Rice growers who sow by hand wade through flooded paddies for days. Knapsack blowers are little better. A contractor who serves small fields needs a multirotor drone that carries dry paddy seed over the field and broadcasts it evenly.

Two people bring it on a pickup, set it up without tools and work from a narrow dike. It must keep its height over uneven ground. It meets strong sun, dust, mud and splashed water. Nobody may be exposed to a live rotor while changing the battery or filling seed. Small top-ups must be possible without opening the battery's cover.

The contractor already owns the batteries: 44.4 V, 16 Ah lithium-polymer packs of 200 x 150 x 76 mm and 4.3 kg, rated for 240 A. The top-up opening must take a DIN 96 canister cap, which farms can replace.

| Target | Value |
|---|---|
| Yearly volume | 50 |
| Seed load | 10 kg |
| Mass with battery, without seed | at most 20 kg |
| Span over the rotors, working | at most 2.3 m |
| Stowed, standing | at most 1.2 x 1.2 m, 0.85 m high |
| Hover at full load, 20 % of charge left | at least 8 min |
| Seed rate | up to 5 kg/min |
| Seed shut off | within 1 s |
| Swath from 2 m height | at least 3.5 m |
| Landing | twice the loaded weight, on one side of the gear |
| Loss of one rotor | comes down under control |

The designer's answer:

**Lifting 10 kg inside 2.3 m**

I budget 15.8 kg for the aircraft with its battery. With seed that is 25.8 kg, or 253 N. At the brief's limit it would be 30 kg, or 294 N.

Four rotors would fit the span. The loss of one decides against them. If I want 486 N in total, each of four gives 121 N. With one dead and its opposite throttled back for balance, 243 N is left, which is less than the weight. Six rotors of 81 N leave four working, or 324 N. I take six, alternating in sense. Opposite rotors then turn opposite ways, so the four left cannot steer yaw apart from roll and pitch.

The rotors are 630 mm across, with their hubs about 692 mm from the centre. Neighbours clear each other by about 60 mm, and the span is 2.01 m. Rotors of 750 mm with the same gap would need 2.37 m.

Ideal hover power at 42 N per rotor is about 310 W, or 1.9 kW for six. With losses I allow 3.5 kW, which is 79 A. Using 12.8 Ah of the pack gives 9.7 minutes. At full thrust each motor needs 2.6 N m at 5,000 rpm, or 1.36 kW, and I buy 1.6 kW outrunners that drive the propellers directly. Six of them can draw about 215 A. The pack gives 240 A, and the plug and main switch stand 300 A for short peaks.

**A joint that flight closes**

Fixed arms miss the 1.2 m limit, so the arms fold. Arms that swing sideways would put the thrust moment across a vertical pin. With a level pin above the arm, thrust would open the joint and load the lock. I put the pin 34 mm below the arm's axis. Thrust makes 81 N x 0.428 m = 35 N m and presses the arm's face against the root. Over the 57 mm from pin to upper contact edge, that is about 600 N on pin and face. The M8 thumb screw on top only holds the arm up on the ground.

The arm folds 80 degrees down. With both blades laid back along it, the pod hangs about 20 mm above the ground and 35 mm from the skid. The stowed aircraft measures about 1.03 x 0.92 m. So that no arm drops on a hand, disc springs press two phenolic linings on the hinge's eye with 1,600 N. At a friction of 0.3 and a mean radius of 6.3 mm, two faces give 6 N m against the arm's own 3.5 N m.

A 30 x 1 mm 6061 tube carries each motor. At the knuckle's mouth the moment is 32 N m and the stress 50 MPa. A 20 mm tube would hold at 119 MPa, but its end would rise 9 mm where this one rises 2.5 mm. Spring pins at both ends fix the rotor's tilt.

At the centre, two 2 mm 7075 plates stand 48 mm apart with six milled roots between them. The moment at each root, 81 N x 0.51 m = 41 N m, becomes about 830 N in the plane of each plate, shared by four M4 screws.

A laminated airframe that carried its own loads would be lighter. I keep the load in metal, which can be cut, tapped and pinned, and let thin ASA skins only cover it. They are vacuum-formed in halves, 1.5 mm on the body and 1.2 mm on the arms, and bonded over moulded strips.

**Seed under the battery**

The battery lies on the frame under a dome and the hopper hangs below, so seed falls straight to the spreader. The hopper is 380 mm across. Its cylinder holds 14 litres and its cone 5.5, less the legs and the motor hood, so about 19 litres. Ten kilograms of paddy at 0.58 kg per litre need 17.2. I choose rotation-moulded HDPE, 3 mm thick, because one hollow piece has no seams to catch grain.

Seed poured through a side filler heaps beneath it, so that opening takes only about 2 kg. It serves for top-ups. A full load goes down two plugged chutes beside the battery, with the dome off.

The legs are a compromise. Outside the hopper their 54 mm sockets would reach about 220 mm from the centre, beyond the plates' 197 mm radius. I run the legs through the hopper, with silicone sleeves in its cone and in the body's floor. The hopper can then come off only after the legs.

With twice the 30 kg limit on one skid, a leg takes about 295 N. Its 12 degree lean turns that into 27 N m at the socket, or 43 MPa in a 30 x 1 mm tube. A rod inside each leg draws skid, leg and socket together. A tube round the socket screws, clamped between the frame plates, passes the moment to both.

**Throwing it evenly**

A disc motor under the disc would need a carrier in the path of the seed. I stand it on the axis above, in a 38 mm column, and let seed fall round it through a gap 20 mm wide at the neck. The 166 mm disc turns at 1,000 rpm, so its rim moves at 8.7 m/s. At 5 kg/min it needs 0.06 N m; the motor is rated for 0.1. Two sealed bearings and a lip seal in a turned cartridge keep side load and dust from the gearbox.

The gate is an acetal ring gear with two windows, 22 mm wide and 20 cm² in all. The seed standing on them presses with about 3 N, so grains caught at an edge set the torque. A 0.65 N m servo, geared 3 to 1, gives 1.8 N m after losses, or 55 N at the windows' middle radius. It closes in 0.72 s. The gate's 90 degrees use all of the servo's 270, so there is no spare travel.

An agitator sweeps two 6 mm fingers 5 mm above the windows. Its 1 N m stall torque on one tip bends the finger to about 175 MPa, not far below the yield of soft 304.

The housing and throat are moulded in PA6-GF30, because they combine spokes, a gear room, a gutter and a sealed electronics room. That is much tooling for 50 a year. The arm liners and seam strips, at 300 a year each, suit moulding better. Disc and box cover are printed in PA12.

A radar altimeter keeps the height. It hangs from a bar between the rear legs. The disc's vanes lie between 110 and 122 mm above the ground, the radar's top at 92.5 mm and its mount's underside at 127.5 mm, so seed flies between them.

**Wiring, assembly and repair**

Each arm's leads are gripped in the root, pass beside the hinge pin and lie with slack round the tube. The two power leads end in an XT60 plug, reached through the upper plate. They carry 36 A at most, but a lead shorted at the fold would draw far more and could start a fire. So each arm has its own 60 A fuse, soldered to the distribution board ahead of the arm's socket. Separate converters feed avionics and payload. A lit button on the nose works the main switch, so battery and seed can be handled with the drives dead. The button is reached past the rotors, so the flight controller stops them first: after two seconds at idle thrust without movement it takes the throttle signal from all six, until the pilot arms them again. The compass stands on a mast, away from the heavy leads.

Frame and electronics go together first, then the lower shell, hopper with spreader, legs and skids. The upper shell is bonded on, and finished arms are pinned in. Mast, battery tray, dome and propellers come last. Later work inside goes through the dome's opening. A broken arm is changed whole at its hinge pin.

**Against the brief**

- Yearly volume, 50: workable; the moulds are the heavy commitment.
- Seed load, 10 kg: thrust is 1.9 times the loaded weight, and 1.65 times at the 30 kg limit. Whether seed heaps to fill enough of the hopper is to be tested.
- Mass: 15.8 kg by estimate; to be weighed, since metal arms and plates may add to it.
- Span: met, 2.01 m.
- Stowed size: met, 1.03 x 0.92 m and 0.73 m high. On rough ground the folded pods may touch. That stays open; longer legs would lift them, and 0.12 m of height is free.
- Hover time: 9.7 min calculated; to be tested. At the 30 kg limit it would be about 7.8 min, a miss, so the aircraft must stay below about 19.4 kg.
- Seed rate and swath: to be tested. The four legs shade about a tenth of the throw, so evenness across the swath must be measured too.
- Shut-off: 0.72 s at the servo's rated speed; closing through standing seed is to be tested.
- Landing: the legs hold, at 43 MPa against a yield of about 240 MPa; sockets and skids are to be tested.
- Loss of one rotor: 324 N remains against 253 N, but only a tenth is in hand at the 30 kg limit. Control is not shown: a descent with yaw given up must be worked out before release and then tested.
- Battery and cap: tray and filler are built to them. The pack fits between the tray's rubber pads without play, so an oversize or swollen one will not go in. This is unsolved: the contractor's packs must be measured, and the pads or lips changed to leave play.
- Set-up without tools: met, with thumb screws, straps and plugs.
- Narrow dike: the skids need 0.36 x 0.69 m of ground; the contractor has still to be asked how wide the dikes are.
- Rotors dead during loading: missed. The flight controller stops the drives after each landing and the main switch keeps them dead, but nothing forces the crew to use that switch, and with it on the pilot could arm the drives while someone fills seed. Before release an open dome or filler cap must block their start but never stop them in flight. Still to be worked out are a switch that feels any farm's cap, which carries no magnet, through dust and mud, and one for the dome, which fits either way round. That no landing is sensed falsely in the air is to be tested.
- Top-ups with the battery covered: met by the side filler, for about 2 kg.
- Height keeping, dust, mud and splashes: to be tested. The pods are vented, not sealed.
- Strong sun: the skins are ASA and the hopper is a UV-stabilised grade, but how hot the battery and main switch get in the unvented body is to be worked out.

Two more weak spots remain. A blown arm fuse costs a rotor in flight, and the bonded body must be cut to change a shell. That the fuse clears a short before the pack's own protection, or a main switch loaded beyond its 300 A, cuts off all six rotors is to be tested. The model still lacks the start block for an open dome or filler cap.

design.py (build123d, millimetres) builds the pieces and their assembly, and ends with product, the parts list, where each made piece names the folder of its shop programs. Its other words: bodies: what moves as one, the first standing still; joins: how the copies of a body hold; joints: a tree, each at 0 in the pose drawn; after: joints that move first; holds_by: the pair that keeps a setting, or hand, or load; stops: copies that meet at the end of a range; couples: gears, screws, belts and cables; cables: drawn only; order: each copy with the way it comes from, and how far; show: about six seconds of the product at work; comes_out: pulls right out; carries: the load of its use; yearly: how many are made in a year; spec: the ratings, loads, sizes and flows of such a product; drives: what moves each axis; tools: tool points with their payload; balances: it walks, flies, swims or balances. Part 1 of 4:

FILE: design.py
"""Six-rotor rice-seed broadcaster: folding arms, a hopper for 10 kg of seed and a spinning-disc spreader."""

import functools
import math

from build123d import *


def sin(degrees):
    return math.sin(math.radians(degrees))


def cos(degrees):
    return math.cos(math.radians(degrees))


def tan(degrees):
    return math.tan(math.radians(degrees))


def lean(height):
    """How far a moulded wall leans in that height; deep ones have more draft."""
    return height * tan(DEEP_DRAFT if height > DEEP_WALL else DRAFT)


def polar(r, bearing):
    return r * cos(bearing), r * sin(bearing)


def grid(x, y):
    return [(i * x, j * y) for i in (-1, 1) for j in (-1, 1)]


def facing(point, normal):
    """A place whose z axis points along the normal: the mouth of a hole, or the seat of a screw's head."""
    return Plane(point, z_dir=normal).location


UP = (Align.CENTER, Align.CENTER, Align.MIN)
DOWN = (Align.CENTER, Align.CENTER, Align.MAX)
AHEAD = (Align.MIN, Align.CENTER, Align.CENTER)
FLIP = Rot(180, 0, 0)
PITCH = {3: 0.5, 4: 0.7, 5: 0.8, 6: 1, 8: 1.25}
TAP_DRILL = {3: 2.5, 4: 3.3, 5: 4.2, 6: 5, 8: 6.8}
CLEAR = {3: 3.4, 4: 4.5, 5: 5.5, 6: 6.6, 8: 9}
SINK = {3: 6.8, 4: 9}  # countersinks for ISO 10642
CLINCH_HOLE = 5.4  # for an M4 self-clinching nut
LEAD_IN = 0.5
DRAFT, DEEP_DRAFT, DEEP_WALL = 0.6, 1, 80
BEARING_PRESS = 0.012  # a ball bearing's seat is this much under size

# Layout
MOTOR_R, FOLD_R, DIHEDRAL = 700, 275, 7
ARM_BEARINGS = [30 + 60 * k for k in range(6)]
RED = (3, 4)
ARM_L = round((MOTOR_R - FOLD_R) / cos(DIHEDRAL))
BLADE_BEARINGS = [88, 80, 20, 148, 112, 0]

BODY_R, BODY_H, BODY_Z, BODY_WALL, FLOOR_EDGE = 214, 150, 510, 1.5, 3.5
STUB_TAPER, STUB_BLEND, STUB_START, SEAM_GAP = 3, 55, 150, 0.5
LID_SEAM, LID_GAP, LID_LAP, LID_PLAY = 79, 1, 16, 0.3  # the seam's height is above the body's centre
BOND_LINE, SKIN_PLAY, SEAT_PLAY = 0.15, 0.15, 0.25  # a film of glue; what the free side of a formed sheet strays, where flat and where curved
LID_SCREW_Z, FERRULE, DOME_WAIST, DOME_THREAD = 87, (10, 6), (3, 9.7), 5  # captive screws
STRIP_T, STRIP_LAP, STRIP_END = 2, 6, 268  # the halves are bonded over strips inside, and the joint is filled and buffed to one smooth skin
NOTCH_R, STUB_NOTCH_R = 3, 4.5
TONGUE_NOTCH_W, TONGUE_NOTCH = 28, (-18, 28)
LUG_NOTCH_W, LUG_NOTCH, PIN_NOTCH_W, PIN_NOTCH = 28, -23, 36, (-5, 10)  # wider where the fold's pin goes in
ANTENNA_X, ANTENNA_Z, ANTENNA_HOLE, WHIP_L, WHIP_WAY, WHIP_TURN = 42, -17, 6.5, 88, (0.45, 0.25, -0.85), 50  # the whip beside the filler is swivelled away from its cap
GROMMET_BEARINGS, GROMMET_Z, GROMMET_HOLE, OUTSIDE_CABLE_D = (130, 310), -54, 13, 5  # the grommets are slit, and their holes pass the cables' plugs
GROMMET_TAIL = (7, 3.5)
BUTTON_BEARING, BUTTON_Z, PANEL_THREAD, PANEL_HOLE = 180, -46, 12, 12.2  # the main switch's button, on the nose

ARM_D, ARM_TAPER, ARM_WALL = 66, 1.6, 1.2
POD_D, POD_TOP, POD_BOTTOM, POD_CROWN, POD_EDGE, POD_BLEND = 112, 35, -28, 75, 8, 30
POD_OPENING, HEEL_NOTCH_W, HEEL_NOTCH = 82, 14, 28
POD_VENT_D, POD_VENTS = 6, [polar(38, s * a) for s in (-1, 1) for a in (80, 100, 120)]  # cooling air and drain
POD_PORT_X, POD_PORT_D = 11.5, 55  # the speed controller and the motor's screws come out through it
LINER_START = 6  # a liner laps the seam inside, as the strips do in the body
FORMER_X, FORMER_T, FORMER_STAGGER = (115, 230, 345), 2, 10  # pairs of arches carry the shells and slide on the tube, so the shells grow freely in the sun
LINER_FLAT = (20, 0.7)  # on the side of the pod; it keeps the mould's gate mark under the bonded face
FORMER_END_Y, LEAD_BEARING, LEAD_R = -6, 225, 19  # the lower arches stop short of the leads

# Centre frame
PLATE_R, PLATE_T, ROOT_H = 197, 2, 48
LOWER_Z, UPPER_Z = BODY_Z - ROOT_H / 2 - PLATE_T, BODY_Z + ROOT_H / 2  # undersides
DECK_Z, ROOF_Z = LOWER_Z + PLATE_T, UPPER_Z + PLATE_T
FLOOR_POST_L, FLOOR_POSTS = 40, [polar(164, a) for a in (20, 75, 200, 255)]
FLOOR_Z = LOWER_Z - FLOOR_POST_L - BODY_WALL
RIM_SCALLOPS = [(polar(230, a), 106) for a in (0, 180)]
LOWER_WINDOWS = [((0, 0), 96), ((0, -112), 40), ((4, 78), 38), *((polar(76, a), 36) for a in (0, 180)), *((polar(92, a), 36) for a in (30, 150, 210, 330)),
                 *((polar(170, a), 40) for a in (120, 300)), *((polar(200, a), 88) for a in (60, 240)), *RIM_SCALLOPS]
UPPER_WINDOWS = [((0, 0), 156), *((polar(205, a), 106) for a in (60, 120, 240, 300)), *RIM_SCALLOPS]
PLUG_LOBE, KEY_HOLE = (110, 30), 8  # the arms' plugs are reached through lobes of the middle window

# Top fillers: seed heaps under the side filler, so a full load is poured down two chutes beside the battery
FILL_BEARINGS, FILL_R, FILL_D, FILL_WALL, FILL_TOP, FILL_HOLE = (0, 180), 131, 53, 1.5, 596, 58
FILL_FOOT_R, FILL_FOOT_D, FILL_FLANGE, FILL_NECK_Z, FILL_FILLET = 100, 122, 134, LOWER_Z - 2, 1.5  # the foot flares, so the heaps meet under the floor: 18 litres at a repose of 37 degrees

# Arm root and fold joint, in the arm's frame: x along the arm from the seam
ROOT_W, ROOT_START, ROOT_POST, ROOT_CHORD, ROOT_BORE, ROOT_FILLET = 26, 146, 10, 3, 22, 4.5
ROOT_SCREW_R, ROOT_SCREW_Y, ROOT_TAP = (151, 188), 7, 9
ROOT_SCREWS = [(r, s * ROOT_SCREW_Y) for r in ROOT_SCREW_R for s in (-1, 1)]
PIN_Z, PIN_D, PIN_PLAY, LUG_R, FOLD_ANGLE = -34, 8, 0.05, 8, 80  # folded, the pods are clear of the skids
LUG_W, LUG_PLAY, FORK_BACK, FORK_ROOF, FORK_HEEL, FORK_RAMP = 12, 0.1, 8.3, -22, 14, 26
# The pin's shoulder draws a keyed plate, two linings and the eye against one cheek. 1600 N from disc springs sunk in that cheek give 6 N m of drag; the arm's own moment is 3.5
JOURNAL_D, PIN_SLOT, PIN_TAP, PIN_DRAW, SPRING_SEAT = 10, (2, 1.5), 12, 0.5, (12.5, 2.5)
LINING_T, THRUST_T, THRUST_PLAY, SHIM, DISC_SPRING = 1, 1.5, 0.3, (12, 6, 0.5), (12, 4.2, 1.8, 0.1)
SHOULDER_Y, SPRING_Y = -LUG_W / 2 - LINING_T - THRUST_T, ROOT_W / 2 - SPRING_SEAT[1]
FORK_Y = (SHOULDER_Y - THRUST_PLAY, LUG_W / 2 + LINING_T)
TONGUE_Z, TONGUE_T, TONGUE_L, HEAD_L = 27.5, 5, 25, 11
LOCK_X, LOCK_D, LOCK_L, LOCK_HEAD, LOCK_HOLE = 14, 8, 16, (30, 6), 8.4
LOCK_INSERT, LOCK_INSERT_PITCH, LOCK_WASHER = (10, 11), 1.25, (16, 8.4, 0.5)
KNUCKLE_L, KNUCKLE_PIN_X, FLANGE_T, FLANGE_CUT, GLUE_GAP = 32, 23, 5, -17.5, 0.1
SOCKET_W, SOCKET_R, PAD_W, KNUCKLE_FILLET, KNUCKLE_CHAMFER, KNUCKLE_BORE = 35, 13, 16, 5.5, 4, 24
HEEL_START, HEEL_L, HEEL_R, RIB_Z = 3, 9.5, 4, -25
TUBE_D, TUBE_WALL, TUBE_START = 30, 1, 3
TUBE_PLAY = 0.25  # on the diameter, where a stock tube is bonded
TUBE_PIN = (4, 36)  # a spring pin at each end of the tube sets the rotor's tilt without play
POWER_LEAD_D, SIGNAL_LEAD_D, BUNG_HOLES = 4, 2.5, [(3.6, -3), (-3.6, -3), (0, 4)]  # black, red and white, in the root's mouth

# Motor mount, in the pod's frame
MOUNT_X, MOUNT_TIP, MOUNT_W, MOUNT_TOP, MOUNT_T, MOUNT_R, MOUNT_SHOULDER, MOUNT_CHAMFER = (-42, -18), 35, 36, 26, 4, 14, -17, 6
EAR_W, SLIT_W, PINCH_Z, MOUNT_PIN_X, PINCH_X = 18, 3, -21, -30, -33
EAR_Z = POD_BOTTOM + ARM_WALL
TUBE_L = ARM_L + MOUNT_X[1] - TUBE_START
ESC_X, ESC_SIZE, ESC_EAR_X, ESC_EAR_T = 10, (30, 60, 16), 19, 2.5

# Motor and propeller
MOTOR_D, MOTOR_H, MOTOR_SHAFT = 76, 38, 8
MOTOR_SCREWS = [polar(16, 45 + 90 * k) for k in range(4)]  # 4 x M4 on 32
PROP_SCREWS = [polar(10, 45 + 90 * k) for k in range(4)]  # 4 x M3 on 20
STATOR_D, STATOR_Z, STATOR_H, STATOR_HUB, MOTOR_BEARING_Z = 62, 12, 15, 26, (4, 23)
PROP_HUB_D, PROP_HUB_H, PROP_CAP_T = 38, 9, 2
PIVOT_R, PIVOT_D, CLEVIS_W, CLEVIS_T, SHANK, BLADE_FOLD = 26, 5, 22, 2, (20, 16), 90  # each blade folds either way on its pivot
# radius, chord, thickness, pitch angle, height
BLADE = [(38, 19, 4, 0, 3.6), (50, 29, 4.8, 12, 4.5), (64, 41, 4.5, 22, 6), (92, 52, 4.2, 19, 5), (126, 52, 3.8, 14, 4.5), (174, 45, 3.2, 11, 4.5),
         (222, 36, 2.6, 9, 5), (266, 26, 2, 7, 5.5), (298, 17, 1.5, 6, 6), (315, 7, 1, 6, 6)]

# Landing gear
LEG_D, LEG_WALL, LEG_LEAN, LEG_BEARINGS = 30, 1, 12, (45, 135, 225, 315)
SKID_Z, SKID_L, FOOT_SPAN = LEG_D / 2, 684, 326
FOOT_R = FOOT_SPAN / 2 / cos(45)
LEG_REACH = (LOWER_Z - SKID_Z) / cos(LEG_LEAN)
FOOT_LEAN = math.degrees(math.asin(sin(LEG_LEAN) * cos(45)))  # of a leg along its skid
COPE_Z = 6  # each leg is coped to sit on its skid; the points of the cope are cut off this far over the skid's axis
TIE_D, TIE_THREAD, TIE_TIP, TIE_HOLE = 5, 14, 4, 6  # a rod inside each leg draws skid, leg and socket together
BARREL_L, BARREL_BORE = 16, 12  # its nut, bonded inside the skid
PRINT_PLAY, STOCK_PLAY = 0.3, 0.5  # plastic on a machined face, and on a stock tube
CUP_D, CUP_FLANGE, CUP_FLOOR, CUP_END, CUP_SCREW_R = 35, 54, 10, 35, 22
CUP_SCREWS = [polar(CUP_SCREW_R, a) for a in (60, 180, 300)]
CUP_SEAT, CUP_SEAT_D, TIE_NUT = 4, 13, (8, 6.2)
STAY_D, STAY_WALL = 51, 1  # a tube over each socket, clamped between both plates, takes the leg's moment
LEG_L, TIE_L = round(LEG_REACH - CUP_FLOOR - COPE_Z, 1), round(LEG_REACH - CUP_SEAT + TIE_NUT[1] + 1.5 - TIE_TIP)
BAR_Z, BAR_D, BAR_WALL, BAR_L = 135, 8, 1, 300  # a thin bar, let into both rear legs, carries the radar; from the side they hide it
BAR_PLAY, BAR_END = 0.2, 14  # it goes in through the right leg, whose rod pins it, and slides in the left as the legs spring
BAR_X = (FOOT_R - (BAR_Z - SKID_Z) * tan(LEG_LEAN)) * cos(45)
RADAR_MOUNT, CLAMP_SLIT, RADAR_SCREW_X, RADAR_DROP, RADAR = (28, 50, 15), 1.5, 9, 35, (65, 65, 14)  # the seed flies between the bar above and the radar below

# Hopper, built with its filler on +x
GASKET_T, GASKET_W, GASKET_GAP = 10, 14, 7  # soft foam, squeezed by 30 % between hopper and floor
GASKET_PLAY, GASKET_WEB, GASKET_CORNER = 0.5, 10, 3  # it bends inward round each bracket
HOPPER_R, HOPPER_TOP, CREASE_Z, THROAT_Z, THROAT_R, HOPPER_WALL, HOPPER_EDGE = 190, FLOOR_Z - GASKET_GAP, 303, 194, 62, 3, 6
HOPPER_MOUTH, OUTLET_D = 332, 88
LEG_HOLE, LEG_SEAL, LEG_SEAL_Z = 33, (34, 30), (277, 420)  # a rubber sleeve, squeezed by 25 %, seals each leg in the cone and in the floor
FILLER_BEARING, FILLER_MOUTH, FILLER_TILT, FILLER_D, FILLER_NECK, FILLER_BORE = 60, (252, 420), 20, 96, 31, 82  # DIN 96 canister thread
SCOOP_R, SCOOP_DIP, SCOOP_TAPER, SCOOP_L, FILLER_EDGE = 50, 40, 15, 100, 4
CAP_D, CAP_SKIRT, CAP_T = 104, 15, 3
GASKET_Z = HOPPER_TOP - 2.5
HANGER_BEARINGS, HANGER_W, HANGER_T, HANGER_BEND, HANGER_FOOT, HANGER_SCREW_Z = (108, 288), 20, 2, 2, 384, (392, 412)
HANGER_R, HANGER_TIP, SLEEVE_D, SLEEVE_WALL, HANGER_RELIEF = 178, 171, 8, 1.5, 9
SLEEVE_L = LOWER_Z - HOPPER_TOP - HANGER_T

# Spreader
COLLAR_R, COLLAR_Z, NECK_R, NECK_TOP, NECK_Z, HOUSING_WALL = 58, 181, 41, 155, 125, 2
CHUTE_R, CHUTE_TOP, FENCE_R, GUTTER_Z = NECK_R - HOUSING_WALL, 155.6, 44.5, 169.5  # a fence under the gate keeps the seed from its teeth
DRAIN_D, DRAINS = 3, [polar(48.4, a) for a in (0, 36, 144, 180, 270)]  # in the gutter behind that fence
ROOM_FILLET, GUTTER_FILLET = 1, 0.8  # where the walls meet the partition, the column's shelf and the gutter's floor
THROAT_T = 3
HOUSING_TOP = THROAT_Z - THROAT_T
RING_D, RING_T, RING_SCREW_R, RING_HEAD_D = 119, 1.5, 53.5, 8.5
SPREADER_BEARINGS = (25, 155, 205, 335)
SPREADER_SCREWS = [polar(RING_SCREW_R, a) for a in SPREADER_BEARINGS]
SCREW_POCKET_W, SCREW_SEAT_T, SCREW_POST_D = 8.5, 3, 7.5
RING_SCREWS = [polar(RING_SCREW_R, a) for a in (0, 180)]  # two screws keep the ring when the spreader is off
COLUMN_D, COLUMN_BORE, COLUMN_Z, SHELF_Z, SHELF_T = 38, 33, 127, 165, 3
SPIGOT_D, SPIGOT_BORE, SPIGOT_TOP, SPIGOT_CORD = 35, 31.2, 198, 2  # the column's top, which an O-ring seals in the hood
SPOKE, SPOKE_SLOPE, SPOKE_BEARINGS = (3, 14), 35, (30, 210, 270)
DUCT_D, DUCT_WALL, DUCT_HOLE, DUCT_Z, DUCT_SPAN = 8, 1, 8.1, 184.5, (19.5, 56)  # the motors' leads run down to the box in a tube, bonded in as a fourth spoke
MODULE, GATE_TEETH, PINION_TEETH, BACKLASH, PINION_BEARING = 1, 96, 32, 0.12, 100
GATE_T, GATE_Z, GATE_TRAVEL, PINION_T = 3, 187.7, 90, 3
WINDOW_R, WINDOW_ANGLE, WINDOW_CORNER = (21.5, 43.5), 80, 2.5  # 22 wide, six diameters of a grain
WINDOW_BEARING = PINION_BEARING + GATE_TRAVEL / 2  # the pinion always meshes beside a solid blade of the gate
BUSH_D, BUSH_FLANGE, BUSH_L = 38, (42, 1), 6
BUSH_Z = GATE_Z - BUSH_FLANGE[1]
HOOD_RING_Z = BUSH_Z + BUSH_L + 0.7 * SPIGOT_CORD
PINION_AT = polar(MODULE * (GATE_TEETH + PINION_TEETH) / 2, PINION_BEARING)
PINION_Z, HORN_SCREWS = GATE_Z + GATE_T - PINION_T, [polar(7, 90 * k) for k in range(4)]
SERVO, SERVO_OFFSET, SERVO_TOP, SERVO_TAB_Z, SERVO_TAB_T = (40, 20, 26), 10, 182, 172, 2.5  # low-profile standard servo, holes 48 x 10
SERVO_LEAD_Z, SERVO_FRAME_H, SERVO_SEAL, SERVO_GAP = 159, 10, (2, 6), 1.4  # foam tape round its case seals it in the partition
SERVO_AT = (PINION_AT[0] + SERVO_OFFSET, PINION_AT[1])
SERVO_SCREWS = [(SERVO_AT[0] + x, SERVO_AT[1] + y) for x, y in grid(24, 5)]
BOX_W, BOX_END, BOX_CORNER, BOX_Z, COVER_T = 72, 88, 5, 131, 2.5
BOX_FLARE = lean(HOUSING_TOP - BOX_Z)
BOSS_D, PILOT_D, PILOT_L = 6, 2.3, 8.5  # for tapping screws
PARTITION_Z = SERVO_TAB_Z - HOUSING_WALL  # a partition parts the gears' room, which drains, from the board's, which is sealed
COVER_GASKET_W, COVER_GASKET_T, COVER_GAP, COVER_PAD_D = 4, 2, 1.4, 6  # foam, squeezed by 30 %
LID_POSTS = [(s * 22, BOX_END - 3.5) for s in (-1, 1)]
COVER_SCREWS = [(s * (BOX_W / 2 - BOX_CORNER), y) for y in (BOX_END - BOX_CORNER, 41) for s in (-1, 1)]
COVER_POST_D, COVER_POST_CORE, COVER_POST_FLOOR = 9, 5, 1.5
BOX_ENTRY, ENTRY_WALL, ELBOW_RISE, ELBOW_Y, ELBOW_L = (-15, BOX_END + 0.3, 153), 2.6, 35, 21, 26
DRIVER, DRIVER_CORNER, DRIVER_Y, DRIVER_Z, DRIVER_SCREWS, BOARD_T = (60, 35), 8, 64.5, 137.5, [(-15, -12.5), (26, -4)], 1.6
FEED_PLUG, SERVO_PLUG, DISC_PLUG, STIR_PLUG = (10, 13.5), (-26.5, -1.5), (-5, -13.5), (5, -13.5)  # on that board
DISC_MOTOR, DISC_MOTOR_SCREWS = (28, 56), [polar(11, 45 + 90 * k) for k in range(4)]
SPINDLE_D, SPINDLE_HEAD, SPINDLE_TOP, SPINDLE_SCREW_Z, DRIVE_D, DRIVE_L = 8, (12, 14), 164, 159, 6, 10
CARTRIDGE_D, SEAT_D, SEAT_LAND, SPINDLE_BEARING_Z, BEARING_W, SEAL_W = 32.6, 16, 14, (132, 144), 5, 4  # 688 bearings
DISC_D, DISC_Z, DISC_T, VANE_TOP, VANE_T, VANES, HUB_D, HUB_Z = 166, 107, 3, 122, 2.5, 6, 20, 98
HUB_FLATS, DISC_BOLT_Z, DISC_BOLT_HOLE = 15, 102, 3.2
HOOD_TOP, HOOD_T, STIR_MOTOR, STIR_SCREWS, STIR_PILOT, STIR_SHAFT = 309, 3, (25, 52), [(-8.5, 0), (8.5, 0)], 8, 6
STIR_SEAL, STIR_CUP_D, STIR_LINK, STIR_LINK_AT = (25, 5), 30, (7, 6, 14), (6, 0, 235)  # a lip seal over the motor, and a plug in its lead under it
STIR_HUB, STIR_HUB_Z, STIR_BORE_L, STIR_SCREW_Z, FINGER_Z = (14, 24), HOOD_TOP + 0.5, 12, 8, 19
FINGER_D, FINGER_R, FINGER_BEND, FINGER_GAP, FINGER_START = 6, sum(WINDOW_R) / 2, 10, 5, 0.5  # the tips sweep the middle of the windows
FINGER_L = STIR_HUB_Z + FINGER_Z - THROAT_Z - FINGER_GAP

# Electrics
PDB_R, PDB_POST_L, PDB_T, UPPER_POST_L, DAMPER_L = 80, 8, 2, 14, 8
PDB_Z, PDB_POSTS = DECK_Z + PDB_POST_L, [polar(62, a) for a in (60, 120, 240, 300)]
XT60_R, XT60, XT60_PINS, PLUG_GRIP, PLUG_PRESS = 56, (17, 16, 8.4), 7.2, 9, 0.04
XT60_PIN_R, XT60_PIN_D, PDB_INLET_D = 57.5, 2.7, 5.4
PDB_INLETS, PDB_OUTLETS, PDB_SENSE = [(-34, 10), (-34, -10)], [(52, 8), (52, -8)], (-64, 0)
ARM_FUSE, ARM_FUSE_AT = (10, 7, 4), (47, XT60_PINS / 2)  # in the plus track to each arm's socket
CRADLE, CRADLE_Z, AUTOPILOT = (76, 122), PDB_Z + PDB_T + UPPER_POST_L + DAMPER_L, (50, 82, 16)
CONVERTER, CONVERTERS, CONVERTER_EAR_X, CONVERTER_EAR_T = (44, 32, 14), [(42, -112), (-42, -112)], 27, 2.5
SWITCH, SWITCH_AT, SENSOR, SENSOR_AT = (44, 36, 20), (-22, 126), (20, 42, 20), (-34, 81)  # both hang under the lower plate
RADIO, RADIO_Y = (46, 28, 12), 127
MAIN_AT, MAIN_BODY, MAIN_SCREW_Y, MAIN_DROP, MAIN_RISE = (42, 126), (15, 34), 23, 8, 12
MAIN_PINS, MAIN_WINDOW = 20, (28, 42)
SWITCH_LEAD_D, SWITCH_LEAD_OFFSET = 2.2, 4.5  # the switch's own minus lead shares the socket's minus cup with the main one
TRAY, TRAY_LIFT, TRAY_SCREWS, STRAP_X, STRAP = (236, 172), 8, grid(109, 45), 68, (20, 1.5)
LIP_W, LIP_H, LIP_BEND, LIP_RELIEF, LIP_PAD = 48, 16, 2, 6, (1, 12)  # a padded lip at each end of the tray stops the battery
TRAY_Z = ROOF_Z + TRAY_LIFT
BATTERY, BATTERY_PAD = (200, 150, 76), (196, 144, 2)
BATTERY_Z = TRAY_Z + PLATE_T + BATTERY_PAD[2]
LIP_X = BATTERY[0] / 2 + LIP_PAD[0]

# Satellite mast
MAST_AT, POST_D, POST_TOP, POST_THREAD, POST_STUD = (-180, 62), 10, 636, 8, 12
WASHER_M8 = (16, 8.4, 1.6)
POST_Z = ROOF_Z + WASHER_M8[2]
POST_FLAT, POST_RUN_OUT, POST_SPIGOT, MAST_SCREW_Z = 3, 4, (7, 11), 6  # a flat in the plate and a cross screw give the compass its heading
MAST_SLEEVE, MAST_D, MAST_WALL, MAST_SEAT = (13, 30), 6, 1, 14
HEAD_Z, HEAD_D, HEAD_H, HEAD_SEAT, PUCK = 708, 34, 14, 11, (44, 8)
MAST_L = HEAD_Z + HEAD_SEAT - POST_TOP - MAST_SEAT
MAST_GROMMET_BEARING, MAST_GROMMET_Z, MAST_GROMMET_HOLE, MAST_CABLE_D = 168, 62, 10, 2.6

LEVEL = Rot(0, DIHEDRAL, 0) * Pos(-FOLD_R, 0, 0)  # the body's radial frame, seen from the arm
SEAM = Pos(FOLD_R, 0, 0) * Rot(0, -DIHEDRAL, 0)


# ---------------------------------------------------------------- shared features

def turned(outline):
    """A solid of revolution about z, from (radius, z) corners."""
    with BuildPart() as solid:
        with BuildSketch(Plane.XZ):
            Polygon(*outline, align=None)
        revolve(axis=Axis.Z)
    return solid.part


def drilled(d, depth):
    """A blind hole with the drill's point, from z = 0 down."""
    return turned([(0, 0), (0, -depth - d / 2 / tan(59)), (d / 2, -depth), (d / 2, 0)])


def tap_drill_depth(m, depth):
    return depth + 3 * PITCH[m]


def tapped(m, depth):
    """A blind tapped hole, from z = 0 down."""
    core, deep = TAP_DRILL[m] / 2, tap_drill_depth(m, depth)
    return turned([(0, 0), (0, -deep - core / tan(59)), (core, -deep), (core, -depth), (m / 2, -depth), (m / 2, 0)])


def tube(d, bore, length):
    with BuildPart() as piece:
        Cylinder(d / 2, length, align=UP)
        Hole(bore / 2)
    return piece.part


def drafted(plan, z, rise, angle=DRAFT):
    """A plan at height z, drawn up or down by rise. It narrows on the way; with a negative angle it widens."""
    start = Plane((0, 0, z), z_dir=(0, 0, rise))
    with BuildPart() as prism:
        with BuildSketch(Plane.XY.offset(z)):
            add(plan)
        extrude(amount=rise)
        draft(prism.faces().filter_by(lambda face: abs(face.normal_at().Z) < 0.5), start, angle)
    return prism.part


def lap_strip(plan, inside):
    """The blank of a strip that laps a seam at z = 0: thickest there, and drafted both ways. inside: the plan of its inner face."""
    with BuildPart() as blank:
        for rise in (STRIP_LAP, -STRIP_LAP):
            add(drafted(plan, 0, rise))
        for rise in (STRIP_LAP, -STRIP_LAP):
            add(drafted(inside, 0, rise, -DRAFT), mode=Mode.SUBTRACT)
    return blank.part


def corners(sketch, *points):
    return [sketch.vertices().sort_by_distance((*p, 0))[0] for p in points]


def level_edges(part, z):
    return part.edges().filter_by(lambda edge: all(abs((edge @ t).Z - z) < 0.001 for t in (0, 0.3, 0.6, 1)))


def gear_outline(teeth):
    """Involute spur teeth, 20 degrees, one tooth on +x."""
    pitch = MODULE * teeth / 2
    base, root, tip = pitch * cos(20), pitch - 1.25 * MODULE, pitch + MODULE

    def unwound(r):
        angle = math.acos(min(base / r, 1))
        return math.degrees(math.tan(angle) - angle)

    half = 90 / teeth - math.degrees(BACKLASH / 2 / pitch) + unwound(pitch)
    flank = [(r, half - unwound(r)) for r in (root, pitch - 0.1 * MODULE, tip)]
    rising, falling = [polar(r, -a) for r, a in flank], [polar(r, a) for r, a in flank[::-1]]
    with BuildLine() as tooth:
        ThreePointArc(*rising)
        Line(rising[-1], falling[0])
        ThreePointArc(*falling)
        Line(falling[-1], polar(root, 360 / teeth - flank[0][1]))
    return Face(Wire([edge.rotate(Axis.Z, 360 * k / teeth) for k in range(teeth) for edge in tooth.edges()]))


def seed_windows(turn):
    """Two ring sectors that the seed falls through."""
    with BuildSketch() as window:
        Circle(WINDOW_R[1])
        Circle(WINDOW_R[0], mode=Mode.SUBTRACT)
        Polygon((0, 0), polar(2 * WINDOW_R[1], -WINDOW_ANGLE / 2), polar(2 * WINDOW_R[1], WINDOW_ANGLE / 2), align=None, mode=Mode.INTERSECT)
        fillet(window.vertices().filter_by(lambda v: abs(v.Y) > 1), WINDOW_CORNER)
    with BuildSketch() as windows:
        with PolarLocations(0, 2, WINDOW_BEARING + turn):
            add(window.sketch)
    return windows.sketch


# ---------------------------------------------------------------- body shells, about the body's centre

def meridian(inset):
    """Half of the body's elliptic section, from under the floor to the crown."""
    a, b, half_arc = BODY_R - inset, BODY_H - inset, 60
    low, apex, crown = (a * cos(30), -b * sin(30)), (a * cos(30) / cos(half_arc), b), (0, b)
    with BuildSketch() as half:
        with BuildLine():
            Bezier(low, apex, crown, weights=[1, cos(half_arc), 1])
            Polyline(crown, (0, low[1]), low)
        make_face()
    return half.sketch


@functools.cache
def spheroid(inset, stepped=False):
    """stepped: set in above the dome's seam, so that the dome laps over it."""
    with BuildPart() as form:
        with BuildSketch(Plane.XZ) as half:
            add(meridian(inset))
            if stepped:
                with Locations((0, LID_SEAM - inset)):
                    Rectangle(2 * BODY_R, BODY_H, align=(Align.CENTER, Align.MIN), mode=Mode.SUBTRACT)
                add(meridian(inset + BODY_WALL + LID_PLAY))
            with Locations((0, FLOOR_Z - BODY_Z + inset)):
                Rectangle(2 * BODY_R, 2 * BODY_H, align=Align.MIN, mode=Mode.INTERSECT)
            fillet(half.vertices().group_by(Axis.Y)[0].sort_by(Axis.X)[-1], max(FLOOR_EDGE - inset, 1))
        revolve(axis=Axis.Z)
    return form.part


@functools.cache
def body_form(inset=0, stepped=False):
    """The spheroid with its six blended stubs, which run on past the seam."""
    run_on, end = 15, ARM_D / 2 - inset
    with BuildPart() as form:
        add(spheroid(inset, stepped))
        with Locations(*(Plane((0, 0, 0), x_dir=(0, 0, 1), z_dir=(*polar(1, a), 0)).offset(STUB_START) for a in ARM_BEARINGS)):
            Cone(end + (FOLD_R - STUB_START) * tan(STUB_TAPER), end - run_on * tan(STUB_TAPER), FOLD_R + run_on - STUB_START, align=UP)
        fillet(form.edges().filter_by(GeomType.BSPLINE).filter_by(lambda e: abs(e.center().Y) > ARM_D / 2), STUB_BLEND + inset)
    return form.part


def body_plan(inset):
    """That form at its waist."""
    end, length = ARM_D / 2 - inset, FOLD_R - STUB_START
    with BuildSketch() as plan:
        Circle(BODY_R - inset)
        with PolarLocations(STUB_START, 6, ARM_BEARINGS[0]):
            Trapezoid(2 * (end + length * tan(STUB_TAPER)), length, 90 - STUB_TAPER, rotation=-90, align=(Align.CENTER, Align.MIN))
        fillet(plan.vertices().filter_by(lambda v: Vector(v).length < BODY_R and abs(v.Y) > 1), STUB_BLEND + inset)
    return plan.sketch


def on_skin(form, start, way):
    """Where a line from outside first meets a form, facing out."""
    point, normal = min(form.find_intersection_points(Axis(start, way)), key=lambda hit: (hit[0] - Vector(start)).length)
    return facing(point, normal)


def on_spheroid(bearing, z):
    r = BODY_R * math.sqrt(1 - (z / BODY_H) ** 2)
    return facing((*polar(r, bearing), z), (*polar(r / BODY_R ** 2, bearing), z / BODY_H ** 2))


@functools.cache
def antenna_seats():
    seats = [on_skin(body_form(), (ANTENNA_X, s * FOLD_R, ANTENNA_Z), (0, -s, 0)) for s in (1, -1)]
    ways = [Vector(WHIP_WAY[0], s * WHIP_WAY[1], WHIP_WAY[2]) for s in (1, -1)]
    far, near = (Plane(seat.position, x_dir=way - way.project_to_line(Plane(seat).z_dir), z_dir=Plane(seat).z_dir).location for seat, way in zip(seats, ways))
    return [far * Rot(0, 0, WHIP_TURN), near]


def leg_place(bearing, z):
    """On a leg's axis at height z: z up the leg, x outward."""
    return Rot(0, 0, bearing) * Pos(FOOT_R - (z - SKID_Z) * tan(LEG_LEAN), 0, z) * Rot(0, -LEG_LEAN, 0)


LID_SCREWS = [on_spheroid(a, LID_SCREW_Z) for a in (90, 270)]
GAPS = [Rot(0, 0, a - ARM_BEARINGS[0]) for a in ARM_BEARINGS]  # between the arms
GROMMETS = [on_spheroid(a, GROMMET_Z) for a in GROMMET_BEARINGS]
MAST_GROMMET, BUTTON = on_spheroid(MAST_GROMMET_BEARING, MAST_GROMMET_Z), on_spheroid(BUTTON_BEARING, BUTTON_Z)
FILLS, FILL_FEET = ([polar(r, a) for a in FILL_BEARINGS] for r in (FILL_R, FILL_FOOT_R))
HANGERS = [polar(HANGER_R, a) for a in HANGER_BEARINGS]
FLOOR_HOLES = [*((p, CLEAR[4]) for p in FLOOR_POSTS), *((p, SLEEVE_D + 2) for p in HANGERS)]
FLOOR_LEGS = [Pos(0, 0, -BODY_Z) * leg_place(a, FLOOR_Z - 5) * FLIP for a in LEG_BEARINGS]


# the notches in a stub, each as its two sides and where it starts
UPPER_STUB = [(-TONGUE_NOTCH_W / 2, TONGUE_NOTCH_W / 2, TONGUE_NOTCH[0])]
LOWER_STUB = [(-LUG_NOTCH_W / 2, LUG_NOTCH_W / 2, LUG_NOTCH), (-PIN_NOTCH_W / 2, PIN_NOTCH_W / 2, PIN_NOTCH[0])]


def stub_trim(notches):
    """What is routed off one stub: all beyond the seam, and the notches for the fitting."""
    with BuildPart() as trim:
        with BuildSketch(Plane.XY.offset(-ARM_D)):
            for right, left, start in notches:
                with Locations((FOLD_R + start, right)):
                    RectangleRounded(ARM_D, left - right, STUB_NOTCH_R, align=Align.MIN)
        extrude(amount=2 * ARM_D)
        with Locations(SEAM * Pos(-SEAM_GAP, 0, 0)):
            Box(ARM_D, 2 * ARM_D, 2 * ARM_D, align=AHEAD)
    return trim.part


def lower_wall_holes():
    return [(GROMMETS, GROMMET_HOLE), (antenna_seats(), ANTENNA_HOLE), ([BUTTON], PANEL_HOLE)]


def upper_wall_holes():
    return [(LID_SCREWS, CLEAR[4]), ([MAST_GROMMET], MAST_GROMMET_HOLE)]


def make_lower_shell():
    with BuildPart() as shell:
        add(body_form())
        add(body_form(BODY_WALL), mode=Mode.SUBTRACT)
        split(bisect_by=Plane.XY.offset(-BOND_LINE / 2), keep=Keep.BOTTOM)
        with PolarLocations(0, 6, ARM_BEARINGS[0]):
            add(stub_trim(LOWER_STUB), mode=Mode.SUBTRACT)
        for at, d in [*FLOOR_HOLES, *((foot, FILL_FOOT_D) for foot in FILL_FEET)]:
            with Locations((*at, FLOOR_Z - BODY_Z)):
                Cylinder(d / 2, 4 * BODY_WALL, mode=Mode.SUBTRACT)
        with Locations(*FLOOR_LEGS):
            Cylinder(LEG_HOLE / 2, 12, align=DOWN, mode=Mode.SUBTRACT)
        for places, d in lower_wall_holes():
            with Locations(*places):
                Cylinder(d / 2, 6 * BODY_WALL, mode=Mode.SUBTRACT)
    return shell.part


def make_upper_shell():
    with BuildPart() as shell:
        add(body_form(0, stepped=True))
        add(body_form(BODY_WALL, stepped=True), mode=Mode.SUBTRACT)
        split(bisect_by=Plane.XY.offset(BOND_LINE / 2))
        split(bisect_by=Plane.XY.offset(LID_SEAM + LID_LAP), keep=Keep.BOTTOM)
        with PolarLocations(0, 6, ARM_BEARINGS[0]):
            add(stub_trim(UPPER_STUB), mode=Mode.SUBTRACT)
        for places, d in upper_wall_holes():
            with Locations(*places):
                Cylinder(d / 2, 8 * BODY_WALL, mode=Mode.SUBTRACT)
        with Locations((*MAST_AT, 0)):
            Cylinder(POST_D / 2 + 0.5, BODY_H, align=UP, mode=Mode.SUBTRACT)
    return shell.part


def make_dome():
    with BuildPart() as dome:
        add(spheroid(0))
        add(spheroid(BODY_WALL), mode=Mode.SUBTRACT)
        split(bisect_by=Plane.XY.offset(LID_SEAM + LID_GAP))
        with Locations(*LID_SCREWS):
            Cylinder(CLEAR[4] / 2, 4 * BODY_WALL, mode=Mode.SUBTRACT)
    return dome.part


def make_seam_strip():
    inset, half = BODY_WALL + BOND_LINE, ARM_BEARINGS[0]
    with BuildSketch() as sector:
        Polygon((0, 0), polar(STRIP_END, -half), (STRIP_END / cos(half), 0), polar(STRIP_END, half), align=None)
    with BuildPart() as strip:
        add(lap_strip(sector.sketch, body_plan(inset + STRIP_T)))
        add(body_form(inset), mode=Mode.INTERSECT)
    return strip.part


CHUTE_FOOT = (FILL_FOOT_R - FILL_R, 0, FLOOR_Z + BODY_WALL + BOND_LINE)


def chute_form(inset=0):
    neck_z, top = FILL_NECK_Z - inset, FILL_D / 2 - inset
    neck = top + lean(FILL_TOP - neck_z)
    with BuildPart() as form:
        with BuildSketch(Plane(CHUTE_FOOT)):
            Circle(FILL_FOOT_D / 2 + 2 * (FILL_WALL - inset))
        with BuildSketch(Plane.XY.offset(neck_z)):
            Circle(neck)
        loft()
        with Locations((0, 0, neck_z)):
            Cone(neck, top, FILL_TOP - neck_z, align=UP)
        fillet(level_edges(form, neck_z), FILL_FILLET + inset)
    return form.part


def make_fill_chute():
    with BuildPart() as chute:
        with Locations(CHUTE_FOOT):
            Cylinder(FILL_FLANGE / 2, FILL_WALL, align=UP)
        add(chute_form())
        fillet(level_edges(chute, CHUTE_FOOT[2] + FILL_WALL).sort_by(SortBy.LENGTH)[:-1], FILL_FILLET)
        add(chute_form(FILL_WALL), mode=Mode.SUBTRACT)
    return chute.part


# ---------------------------------------------------------------- centre frame

def in_frame(place, points):
    return [tuple((place * Pos(*p)).position)[:2] for p in points]


CUP_TOPS = [leg_place(a, LOWER_Z) * Rot(0, LEG_LEAN, 0) for a in LEG_BEARINGS]
ROOT_HOLES = [p for a in ARM_BEARINGS for p in in_frame(Rot(0, 0, a), ROOT_SCREWS)]
CUP_HOLES = [p for top in CUP_TOPS for p in in_frame(top, CUP_SCREWS)]
CONVERTER_HOLES = [(x, y + s * CONVERTER_EAR_X) for x, y in CONVERTERS for s in (-1, 1)]
SWITCH_HOLES = [(SWITCH_AT[0] + s * CONVERTER_EAR_X, SWITCH_AT[1]) for s in (-1, 1)]
MAIN_HOLES = [(MAIN_AT[0], MAIN_AT[1] + s * MAIN_SCREW_Y) for s in (-1, 1)]


def make_lower_plate():
    with BuildPart() as plate:
        with BuildSketch():
            Circle(PLATE_R)
            for at, d in LOWER_WINDOWS:
                with Locations(at):
                    Circle(d / 2, mode=Mode.SUBTRACT)
            with Locations(*ROOT_HOLES, *CUP_HOLES, *FLOOR_POSTS, *HANGERS):
                Circle(CLEAR[4] / 2, mode=Mode.SUBTRACT)
            with Locations(*PDB_POSTS):
                Circle(CLEAR[3] / 2, mode=Mode.SUBTRACT)
            with Locations(*CONVERTER_HOLES, *SWITCH_HOLES):
                Circle(CLINCH_HOLE / 2, mode=Mode.SUBTRACT)
            with Locations(*FILLS):
                Circle(FILL_HOLE / 2, mode=Mode.SUBTRACT)
            with Locations(MAIN_AT):
                RectangleRounded(*MAIN_WINDOW, 8, mode=Mode.SUBTRACT)
            with Locations(*(tuple(top.position)[:2] for top in CUP_TOPS)):
                Circle(CUP_SEAT_D / 2 + 1, mode=Mode.SUBTRACT)
        extrude(amount=PLATE_T)
    return plate.part


def make_upper_plate():
    with BuildSketch() as post_hole:
        Circle(POST_THREAD / 2 + 0.1)
        with Locations((POST_FLAT + 0.05, 0)):
            Rectangle(POST_D, POST_D, align=(Align.MIN, Align.CENTER), mode=Mode.SUBTRACT)
    with BuildPart() as plate:
        with BuildSketch():
            Circle(PLATE_R)
            with Locations(MAST_AT):
                Circle(POST_D + 1)
                add(post_hole.sketch, mode=Mode.SUBTRACT)
            for at, d in UPPER_WINDOWS:
                with Locations(at):
                    Circle(d / 2, mode=Mode.SUBTRACT)
            for bearing in ARM_BEARINGS[:3]:
                SlotOverall(2 * PLUG_LOBE[0], PLUG_LOBE[1], rotation=bearing, mode=Mode.SUBTRACT)
            with Locations(*FILLS):
                Circle(FILL_HOLE / 2, mode=Mode.SUBTRACT)
            with Locations(*ROOT_HOLES, *CUP_HOLES):
                Circle(CLEAR[4] / 2, mode=Mode.SUBTRACT)
            with Locations(*TRAY_SCREWS, *MAIN_HOLES):
                Circle(CLINCH_HOLE / 2, mode=Mode.SUBTRACT)
            with Locations(*(tuple(leg_place(a, UPPER_Z + PLATE_T / 2).position)[:2] for a in LEG_BEARINGS)):  # key holes over the legs' tie rods
                Circle(CUP_SEAT_D / 2, mode=Mode.SUBTRACT)
            with Locations(*CONVERTER_HOLES):  # and over the converters' screws
                Circle(KEY_HOLE / 2, mode=Mode.SUBTRACT)
            with Locations(MAIN_AT):
                RectangleRounded(MAIN_BODY[0] + 0.6, MAIN_BODY[1] + 0.6, 2, mode=Mode.SUBTRACT)
        extrude(amount=PLATE_T)
    return plate.part


def tray_floor():
    """All of the tray that stays flat."""
    with BuildSketch() as floor:
        RectangleRounded(*TRAY, 30)
        with Locations(*TRAY_SCREWS):
            Circle(CLEAR[4] / 2, mode=Mode.SUBTRACT)
        with Locations(*grid(STRAP_X, (BATTERY[1] + STRAP[1]) / 2)):
            RectangleRounded(STRAP[0] + 3, 4, 1.5, mode=Mode.SUBTRACT)
        with GridLocations(30, 68, 6, 2):
            SlotOverall(56, 22, rotation=90, mode=Mode.SUBTRACT)
        with PolarLocations(LIP_X - LIP_BEND - PLATE_T, 2):
            RectangleRounded(TRAY[0], LIP_W + 2 * LIP_RELIEF, 2, align=(Align.MIN, Align.CENTER), mode=Mode.SUBTRACT)
        with PolarLocations(LIP_X - LIP_BEND, 2):
            Rectangle(2 * PLATE_T, LIP_W, align=(Align.MAX, Align.CENTER))
    return floor.sketch


def make_battery_tray():
    start, outside = LIP_X - LIP_BEND - 1, LIP_X + PLATE_T
    with BuildPart() as lip:
        with BuildSketch(Plane.XZ) as side:
            Polygon((start, 0), (outside, 0), (outside, LIP_H), (LIP_X, LIP_H), (LIP_X, PLATE_T), (start, PLATE_T), align=None)
            fillet(corners(side, (outside, 0)), LIP_BEND + PLATE_T)
            fillet(corners(side, (LIP_X, PLATE_T)), LIP_BEND)
        extrude(amount=LIP_W / 2, both=True)
    with BuildPart() as tray:
        extrude(tray_floor(), PLATE_T)
        with PolarLocations(0, 2):
            add(lip.part)
    return tray.part


def make_battery_pad():
    with BuildPart() as pad:
        with BuildSketch():
            RectangleRounded(*BATTERY_PAD[:2], 6)
        extrude(amount=BATTERY_PAD[2])
    return pad.part


def make_autopilot_plate():
    with BuildPart() as plate:
        with BuildSketch():
            RectangleRounded(*CRADLE, 7)
            with Locations(*PDB_POSTS):
                Circle(CLEAR[3] / 2, mode=Mode.SUBTRACT)
            RectangleRounded(AUTOPILOT[0] - 20, AUTOPILOT[1] - 24, 6, mode=Mode.SUBTRACT)
        extrude(amount=PLATE_T)
    return plate.part


def make_tray_spacer():
    return tube(SLEEVE_D, SLEEVE_D - 2 * SLEEVE_WALL, TRAY_LIFT)


def make_leg_stay():
    return tube(STAY_D, STAY_D - 2 * STAY_WALL, ROOT_H)


def make_hanger_sleeve():
    return tube(SLEEVE_D, SLEEVE_D - 2 * SLEEVE_WALL, SLEEVE_L)


def make_distribution_board():
    with BuildPart() as board:
        with BuildSketch():
            RegularPolygon(PDB_R, 6)
            with Locations(*PDB_POSTS):
                Circle(1.6, mode=Mode.SUBTRACT)
            with Locations(*PDB_INLETS):
                Circle(PDB_INLET_D / 2, mode=Mode.SUBTRACT)
            with PolarLocations(XT60_PIN_R, 6, ARM_BEARINGS[0]), GridLocations(0, XT60_PINS, 1, 2):
                Circle(XT60_PIN_D / 2, mode=Mode.SUBTRACT)
        extrude(amount=PDB_T)
    return board.part


# ---------------------------------------------------------------- arm, in the arm's frame

def level(r, z):
    """A point at radius r and z above the body's centre, as (x, z) of the arm's frame."""
    p = (LEVEL * Pos(r, 0, z)).position
    return p.X, p.Z


def root_outline():
    half, foot = ROOT_H / 2, PIN_Z - LUG_R
    head = (-HEAD_L, (half + HEAD_L * sin(DIHEDRAL)) / cos(DIHEDRAL))
    ramp, heel, lug_top = level(FOLD_R - FORK_RAMP, -half), (-FORK_HEEL, foot), (0, PIN_Z + LUG_R)
    with BuildSketch() as side:
        Polygon(level(ROOT_START, -half), ramp, heel, (0, foot), (0, TONGUE_Z), (TONGUE_L, TONGUE_Z), (TONGUE_L, TONGUE_Z + TONGUE_T),
                (-HEAD_L, TONGUE_Z + TONGUE_T), head, level(ROOT_START, half), align=None)
        with Locations((0, PIN_Z)):
            Circle(LUG_R)
        fillet(corners(side, ramp, lug_top, (0, TONGUE_Z), head), ROOT_FILLET)
        fillet(corners(side, heel), LUG_R)
        fillet(corners(side, (-HEAD_L, TONGUE_Z + TONGUE_T), (TONGUE_L, TONGUE_Z + TONGUE_T)), 1.5)
    return side.sketch


def root_windows():
    spans = [(ROOT_SCREW_R[0] + ROOT_POST / 2, ROOT_SCREW_R[1] - ROOT_POST / 2), (ROOT_SCREW_R[1] + ROOT_POST / 2, FOLD_R - HEAD_L - 2)]
    with BuildSketch() as windows:
        for start, end in spans:
            with Locations(level((start + end) / 2, 0)):
                RectangleRounded(end - start, ROOT_H - 2 * ROOT_CHORD, 2 * ROOT_FILLET, rotation=-DIHEDRAL)
    return windows.sketch


def fork_slot():
    """Seen along the arm, as (y, z)."""
    with BuildSketch() as slot:
        with Locations((FORK_Y[0], FORK_ROOF)):
            RectangleRounded(FORK_Y[1] - FORK_Y[0], 5 * LUG_R, NOTCH_R + 0.2, align=(Align.MIN, Align.MAX))
    return slot.sketch


ROOT_TAPS = [LEVEL * facing((r, y, s * ROOT_H / 2), (0, 0, s)) for s in (1, -1) for r, y in ROOT_SCREWS]
ROOT_MOUTH = LEVEL * facing((ROOT_START, 0, 0), (-1, 0, 0))
LOCK = Pos(LOCK_X, 0, TONGUE_Z + TONGUE_T)


def make_arm_root():
    with BuildPart() as root:
        with BuildSketch(Plane.XZ):
            add(root_outline())
            add(root_windows(), mode=Mode.SUBTRACT)
            with Locations((0, PIN_Z)):
                Circle(PIN_D / 2, mode=Mode.SUBTRACT)
        extrude(amount=ROOT_W / 2, both=True)
        with BuildSketch(Plane.YZ.offset(-FORK_BACK)):
            add(fork_slot())
        extrude(amount=3 * LUG_R, mode=Mode.SUBTRACT)
        with Locations(ROOT_MOUTH):
            Cylinder(ROOT_BORE / 2, FOLD_R - ROOT_START + 5, align=DOWN, mode=Mode.SUBTRACT)
        with Locations(*ROOT_TAPS):
            add(tapped(4, ROOT_TAP), mode=Mode.SUBTRACT)
        with Locations(LOCK):
            Cylinder(LOCK_HOLE / 2, TONGUE_T, align=DOWN, mode=Mode.SUBTRACT)
        with Locations(facing((0, 0, PIN_Z), (0, -1, 0))):
            Cylinder(JOURNAL_D / 2, ROOT_W, align=UP, mode=Mode.SUBTRACT)
        with Locations(facing((0, SPRING_Y, PIN_Z), (0, 1, 0))):
            Cylinder(SPRING_SEAT[0] / 2, SPRING_SEAT[1], align=UP, mode=Mode.SUBTRACT)
    return root.part

def knuckle_side():
    """Seen from the side, as (x, z). The flat heel under the eye meets the back of the fork when the arm is folded."""
    normal, along = Vector(polar(1, 180 + FOLD_ANGLE)), Vector(polar(1, 270 + FOLD_ANGLE))
    heel = [tuple(Vector(0, PIN_Z) + normal * FORK_BACK + along * s)[:2] for s in (HEEL_START, HEEL_L)]
    run_out = tuple(Vector(0, PIN_Z) + Vector(polar(LUG_R, 178 + FOLD_ANGLE)))[:2]
    top = TONGUE_Z - LUG_PLAY
    with BuildSketch() as side:
        Polygon((0, PIN_Z), run_out, *heel, (KNUCKLE_L, RIB_Z), (KNUCKLE_L, top), (KNUCKLE_CHAMFER, top), (0, top - KNUCKLE_CHAMFER), align=None)
        with Locations((0, PIN_Z)):
            Circle(LUG_R)
        fillet(corners(side, (0, PIN_Z + LUG_R)), KNUCKLE_FILLET)
        fillet(corners(side, heel[1]), HEEL_R)
    return side.sketch


def knuckle_outline(flange):
    """Seen along the arm, as (y, z): the tube's socket or the flange, with the lock's pad and the hinge's rib."""
    top, low = TONGUE_Z - LUG_PLAY, PIN_Z - LUG_R - 2.5
    with BuildSketch() as end:
        if flange:
            Circle(ARM_D / 2 - ARM_WALL - FLANGE_T * tan(ARM_TAPER) - GLUE_GAP)
            with Locations((0, FLANGE_CUT)):
                Rectangle(ARM_D, top - FLANGE_CUT, align=(Align.CENTER, Align.MIN), mode=Mode.INTERSECT)
        else:
            RectangleRounded(SOCKET_W, SOCKET_W, SOCKET_R)
            Rectangle(PAD_W, top, align=(Align.CENTER, Align.MIN))
        Rectangle(LUG_W, -low, align=(Align.CENTER, Align.MAX))
        roots = [(s * LUG_W / 2, FLANGE_CUT if flange else -SOCKET_W / 2) for s in (-1, 1)] + [(s * PAD_W / 2, SOCKET_W / 2) for s in (-1, 1) if not flange]
        fillet(corners(end, *roots), ROOT_FILLET)
    return end.sketch


def eye_outline():
    with BuildSketch() as eye:
        with Locations((0, PIN_Z + LUG_R)):
            Rectangle(LUG_W, 2 * LUG_R + 2.5, align=(Align.CENTER, Align.MAX))
    return eye.sketch


def make_arm_knuckle():
    with BuildPart() as knuckle:
        for outline, length in ((knuckle_outline(True), FLANGE_T), (knuckle_outline(False), KNUCKLE_L), (eye_outline(), -LUG_R)):
            with BuildSketch(Plane.YZ):
                add(outline)
            extrude(amount=length)
        with BuildSketch(Plane.XZ):
            add(knuckle_side())
        extrude(amount=ARM_D, both=True, mode=Mode.INTERSECT)
        bore = (TUBE_D + TUBE_PLAY) / 2
        with Locations(Rot(0, 90, 0)):
            add(turned([(0, 0), (KNUCKLE_BORE / 2, 0), (KNUCKLE_BORE / 2, TUBE_START), (bore, TUBE_START), (bore, KNUCKLE_L - LEAD_IN), (bore + LEAD_IN, KNUCKLE_L), (0, KNUCKLE_L)]), mode=Mode.SUBTRACT)
        with BuildSketch(Plane.XZ):
            with Locations((0, PIN_Z)):
                Circle(PIN_D / 2)
            with Locations((KNUCKLE_PIN_X, 0)):
                Circle(TUBE_PIN[0] / 2)
        extrude(amount=ARM_D, both=True, mode=Mode.SUBTRACT)
        with Locations((LOCK_X, 0, 0)):
            Cylinder(LOCK_INSERT[0] / 2, TONGUE_Z, align=UP, mode=Mode.SUBTRACT)
    return knuckle.part


def hinge_pin_outline():
    """From the shoulder at z = 0: the journal behind it, flush with the fork, and the shank before it."""
    journal, shank = (JOURNAL_D - PIN_PLAY) / 2, (PIN_D - PIN_PLAY) / 2
    back, tip = -ROOT_W / 2 - SHOULDER_Y, SPRING_Y - PIN_DRAW - SHOULDER_Y
    return [(0, back), (journal, back), (journal, 0), (shank, 0), (shank, tip - LEAD_IN), (shank - LEAD_IN, tip), (0, tip)]


def make_hinge_pin():
    outline = hinge_pin_outline()
    with BuildPart() as pin:
        add(turned(outline))
        with Locations((0, 0, outline[-1][1])):
            add(tapped(4, PIN_TAP), mode=Mode.SUBTRACT)
        with Locations((0, 0, outline[0][1])):  # a screwdriver holds it while the drag is set
            Box(JOURNAL_D, *PIN_SLOT, align=UP, mode=Mode.SUBTRACT)
    return pin.part


def make_hinge_lining():
    return tube(2 * LUG_R, PIN_D + 0.2, LINING_T)


def make_thrust_plate():  # its square end lies against the back of the fork
    with BuildPart() as plate:
        with BuildSketch():
            Circle(LUG_R)
            Rectangle(FORK_BACK - LUG_PLAY, 2 * LUG_R, align=(Align.MAX, Align.CENTER))
            Circle(PIN_D / 2 + 0.1, mode=Mode.SUBTRACT)
        extrude(amount=THRUST_T)
    return plate.part


TUBE_HOLES = (KNUCKLE_PIN_X - TUBE_START, ARM_L + MOUNT_PIN_X - TUBE_START)


def make_arm_tube():
    with BuildPart() as arm:
        with BuildSketch(Plane.YZ):
            Circle(TUBE_D / 2)
            Circle(TUBE_D / 2 - TUBE_WALL, mode=Mode.SUBTRACT)
        extrude(amount=TUBE_L)
        with Locations(*(facing((x, 0, 0), (0, 1, 0)) for x in TUBE_HOLES)):
            Hole(TUBE_PIN[0] / 2)
    return arm.part


def mount_end():
    """The clamp seen along the arm, as (y, z)."""
    with BuildSketch() as end:
        with Locations((0, MOUNT_TOP)):
            Rectangle(MOUNT_W, MOUNT_TOP - MOUNT_SHOULDER, align=(Align.CENTER, Align.MAX))
        chamfer(end.vertices().group_by(Axis.Y)[0], MOUNT_CHAMFER)
        Rectangle(EAR_W, -EAR_Z, align=(Align.CENTER, Align.MAX))
    return end.sketch


def mount_plan():
    with BuildSketch() as plan:
        with Locations((MOUNT_X[0], 0)):
            Rectangle(MOUNT_TIP - MOUNT_X[0], MOUNT_W, align=(Align.MIN, Align.CENTER))
        fillet(plan.vertices().group_by(Axis.X)[-1], MOUNT_R)
    return plan.sketch


ESC_SCREWS = [(ESC_X + s * ESC_EAR_X, 0) for s in (-1, 1)]
PINCH = facing((PINCH_X, EAR_W / 2, PINCH_Z), (0, 1, 0))


def make_motor_mount():
    with BuildPart() as mount:
        with BuildSketch(Plane.YZ.offset(MOUNT_X[0])):
            add(mount_end())
            Circle(TUBE_D / 2, mode=Mode.SUBTRACT)
            Rectangle(SLIT_W, -EAR_Z, align=(Align.CENTER, Align.MAX), mode=Mode.SUBTRACT)
        extrude(amount=MOUNT_X[1] - MOUNT_X[0])
        with Locations(facing((MOUNT_X[0], 0, 0), (1, 0, 0))):
            Cone(TUBE_D / 2 + LEAD_IN, TUBE_D / 2, LEAD_IN, align=UP, mode=Mode.SUBTRACT)
        with BuildSketch(Plane.XY.offset(MOUNT_TOP)):
            add(mount_plan())
            with Locations(*ESC_SCREWS):
                Circle(3 / 2, mode=Mode.SUBTRACT)
        extrude(amount=-MOUNT_T)
        with Locations(*(Pos(x, y, MOUNT_TOP - MOUNT_T) * FLIP for x, y in MOTOR_SCREWS)):
            CounterSinkHole(CLEAR[4] / 2, SINK[4] / 2, MOUNT_T, 90)
        with Locations(facing((MOUNT_PIN_X, 0, 0), (0, 1, 0))):
            Hole(TUBE_PIN[0] / 2)
        with Locations(PINCH):
            Cylinder(4 / 2, EAR_W, align=DOWN, mode=Mode.SUBTRACT)
            Cylinder(CLEAR[4] / 2, EAR_W / 2, align=DOWN, mode=Mode.SUBTRACT)
    return mount.part


@functools.cache
def arm_form(inset=0):
    """A tapered tube blended into a barrel-shaped pod; it runs on past the seam."""
    run_on, r = 10, ARM_D / 2 - inset
    with BuildPart() as form:
        with BuildSketch(Plane.XZ.shift_origin((ARM_L, 0, 0))) as half:
            with Locations((POD_D / 2 - POD_CROWN, 0)):
                Circle(POD_CROWN - inset)
            with Locations((0, POD_BOTTOM + inset)):
                Rectangle(POD_D, POD_TOP - POD_BOTTOM - 2 * inset, align=Align.MIN, mode=Mode.INTERSECT)
            fillet(half.vertices().filter_by(lambda v: v.X > 1 and abs(v.Y) > 1), POD_EDGE - inset)
        revolve(axis=Axis((ARM_L, 0, 0), (0, 0, 1)))
        with Locations(Plane((-run_on, 0, 0), x_dir=(0, 0, 1), z_dir=(1, 0, 0))):
            Cone(r + run_on * tan(ARM_TAPER), r - ARM_L * tan(ARM_TAPER), ARM_L + run_on, align=UP)
        fillet(form.edges().filter_by(GeomType.BSPLINE), POD_BLEND + inset)
    return form.part


def arm_plan(inset):
    """That form at its seam."""
    with BuildSketch() as plan:
        Trapezoid(ARM_D - 2 * inset, ARM_L, 90 - ARM_TAPER, rotation=-90, align=(Align.CENTER, Align.MIN))
        with Locations((ARM_L, 0)):
            Circle(POD_D / 2 - inset)
        fillet(plan.vertices().filter_by(lambda v: 1 < v.X < ARM_L), POD_BLEND + inset)
    return plan.sketch


def arm_notch(*steps):
    """Notches in the root end of an arm shell, each as (width, length)."""
    with BuildSketch() as notch:
        for width, length in steps:
            RectangleRounded(2 * length, width, NOTCH_R)
    return notch.sketch


UPPER_NOTCH, LOWER_NOTCH = [(TONGUE_NOTCH_W, TONGUE_NOTCH[1])], [(PIN_NOTCH_W, PIN_NOTCH[1]), (HEEL_NOTCH_W, HEEL_NOTCH)]
POD_HOLES = [*(((ARM_L + x, y), POD_VENT_D) for x, y in POD_VENTS), ((ARM_L + POD_PORT_X, 0), POD_PORT_D)]


def arm_shell(side, notch, holes):
    with BuildPart() as shell:
        add(arm_form())
        add(arm_form(ARM_WALL), mode=Mode.SUBTRACT)
        split(bisect_by=Plane((0, 0, side * BOND_LINE / 2), z_dir=(0, 0, side)))
        split(bisect_by=Plane.YZ.offset(SEAM_GAP))
        with BuildSketch():
            add(arm_notch(*notch))
            for at, d in holes:
                with Locations(at):
                    Circle(d / 2)
        extrude(amount=ARM_D, both=True, mode=Mode.SUBTRACT)
    return shell.part


def make_arm_upper_shell():
    return arm_shell(1, UPPER_NOTCH, [((ARM_L, 0), POD_OPENING)])


def make_arm_lower_shell():
    return arm_shell(-1, LOWER_NOTCH, POD_HOLES)


FORMER_BORE = TUBE_D + STOCK_PLAY
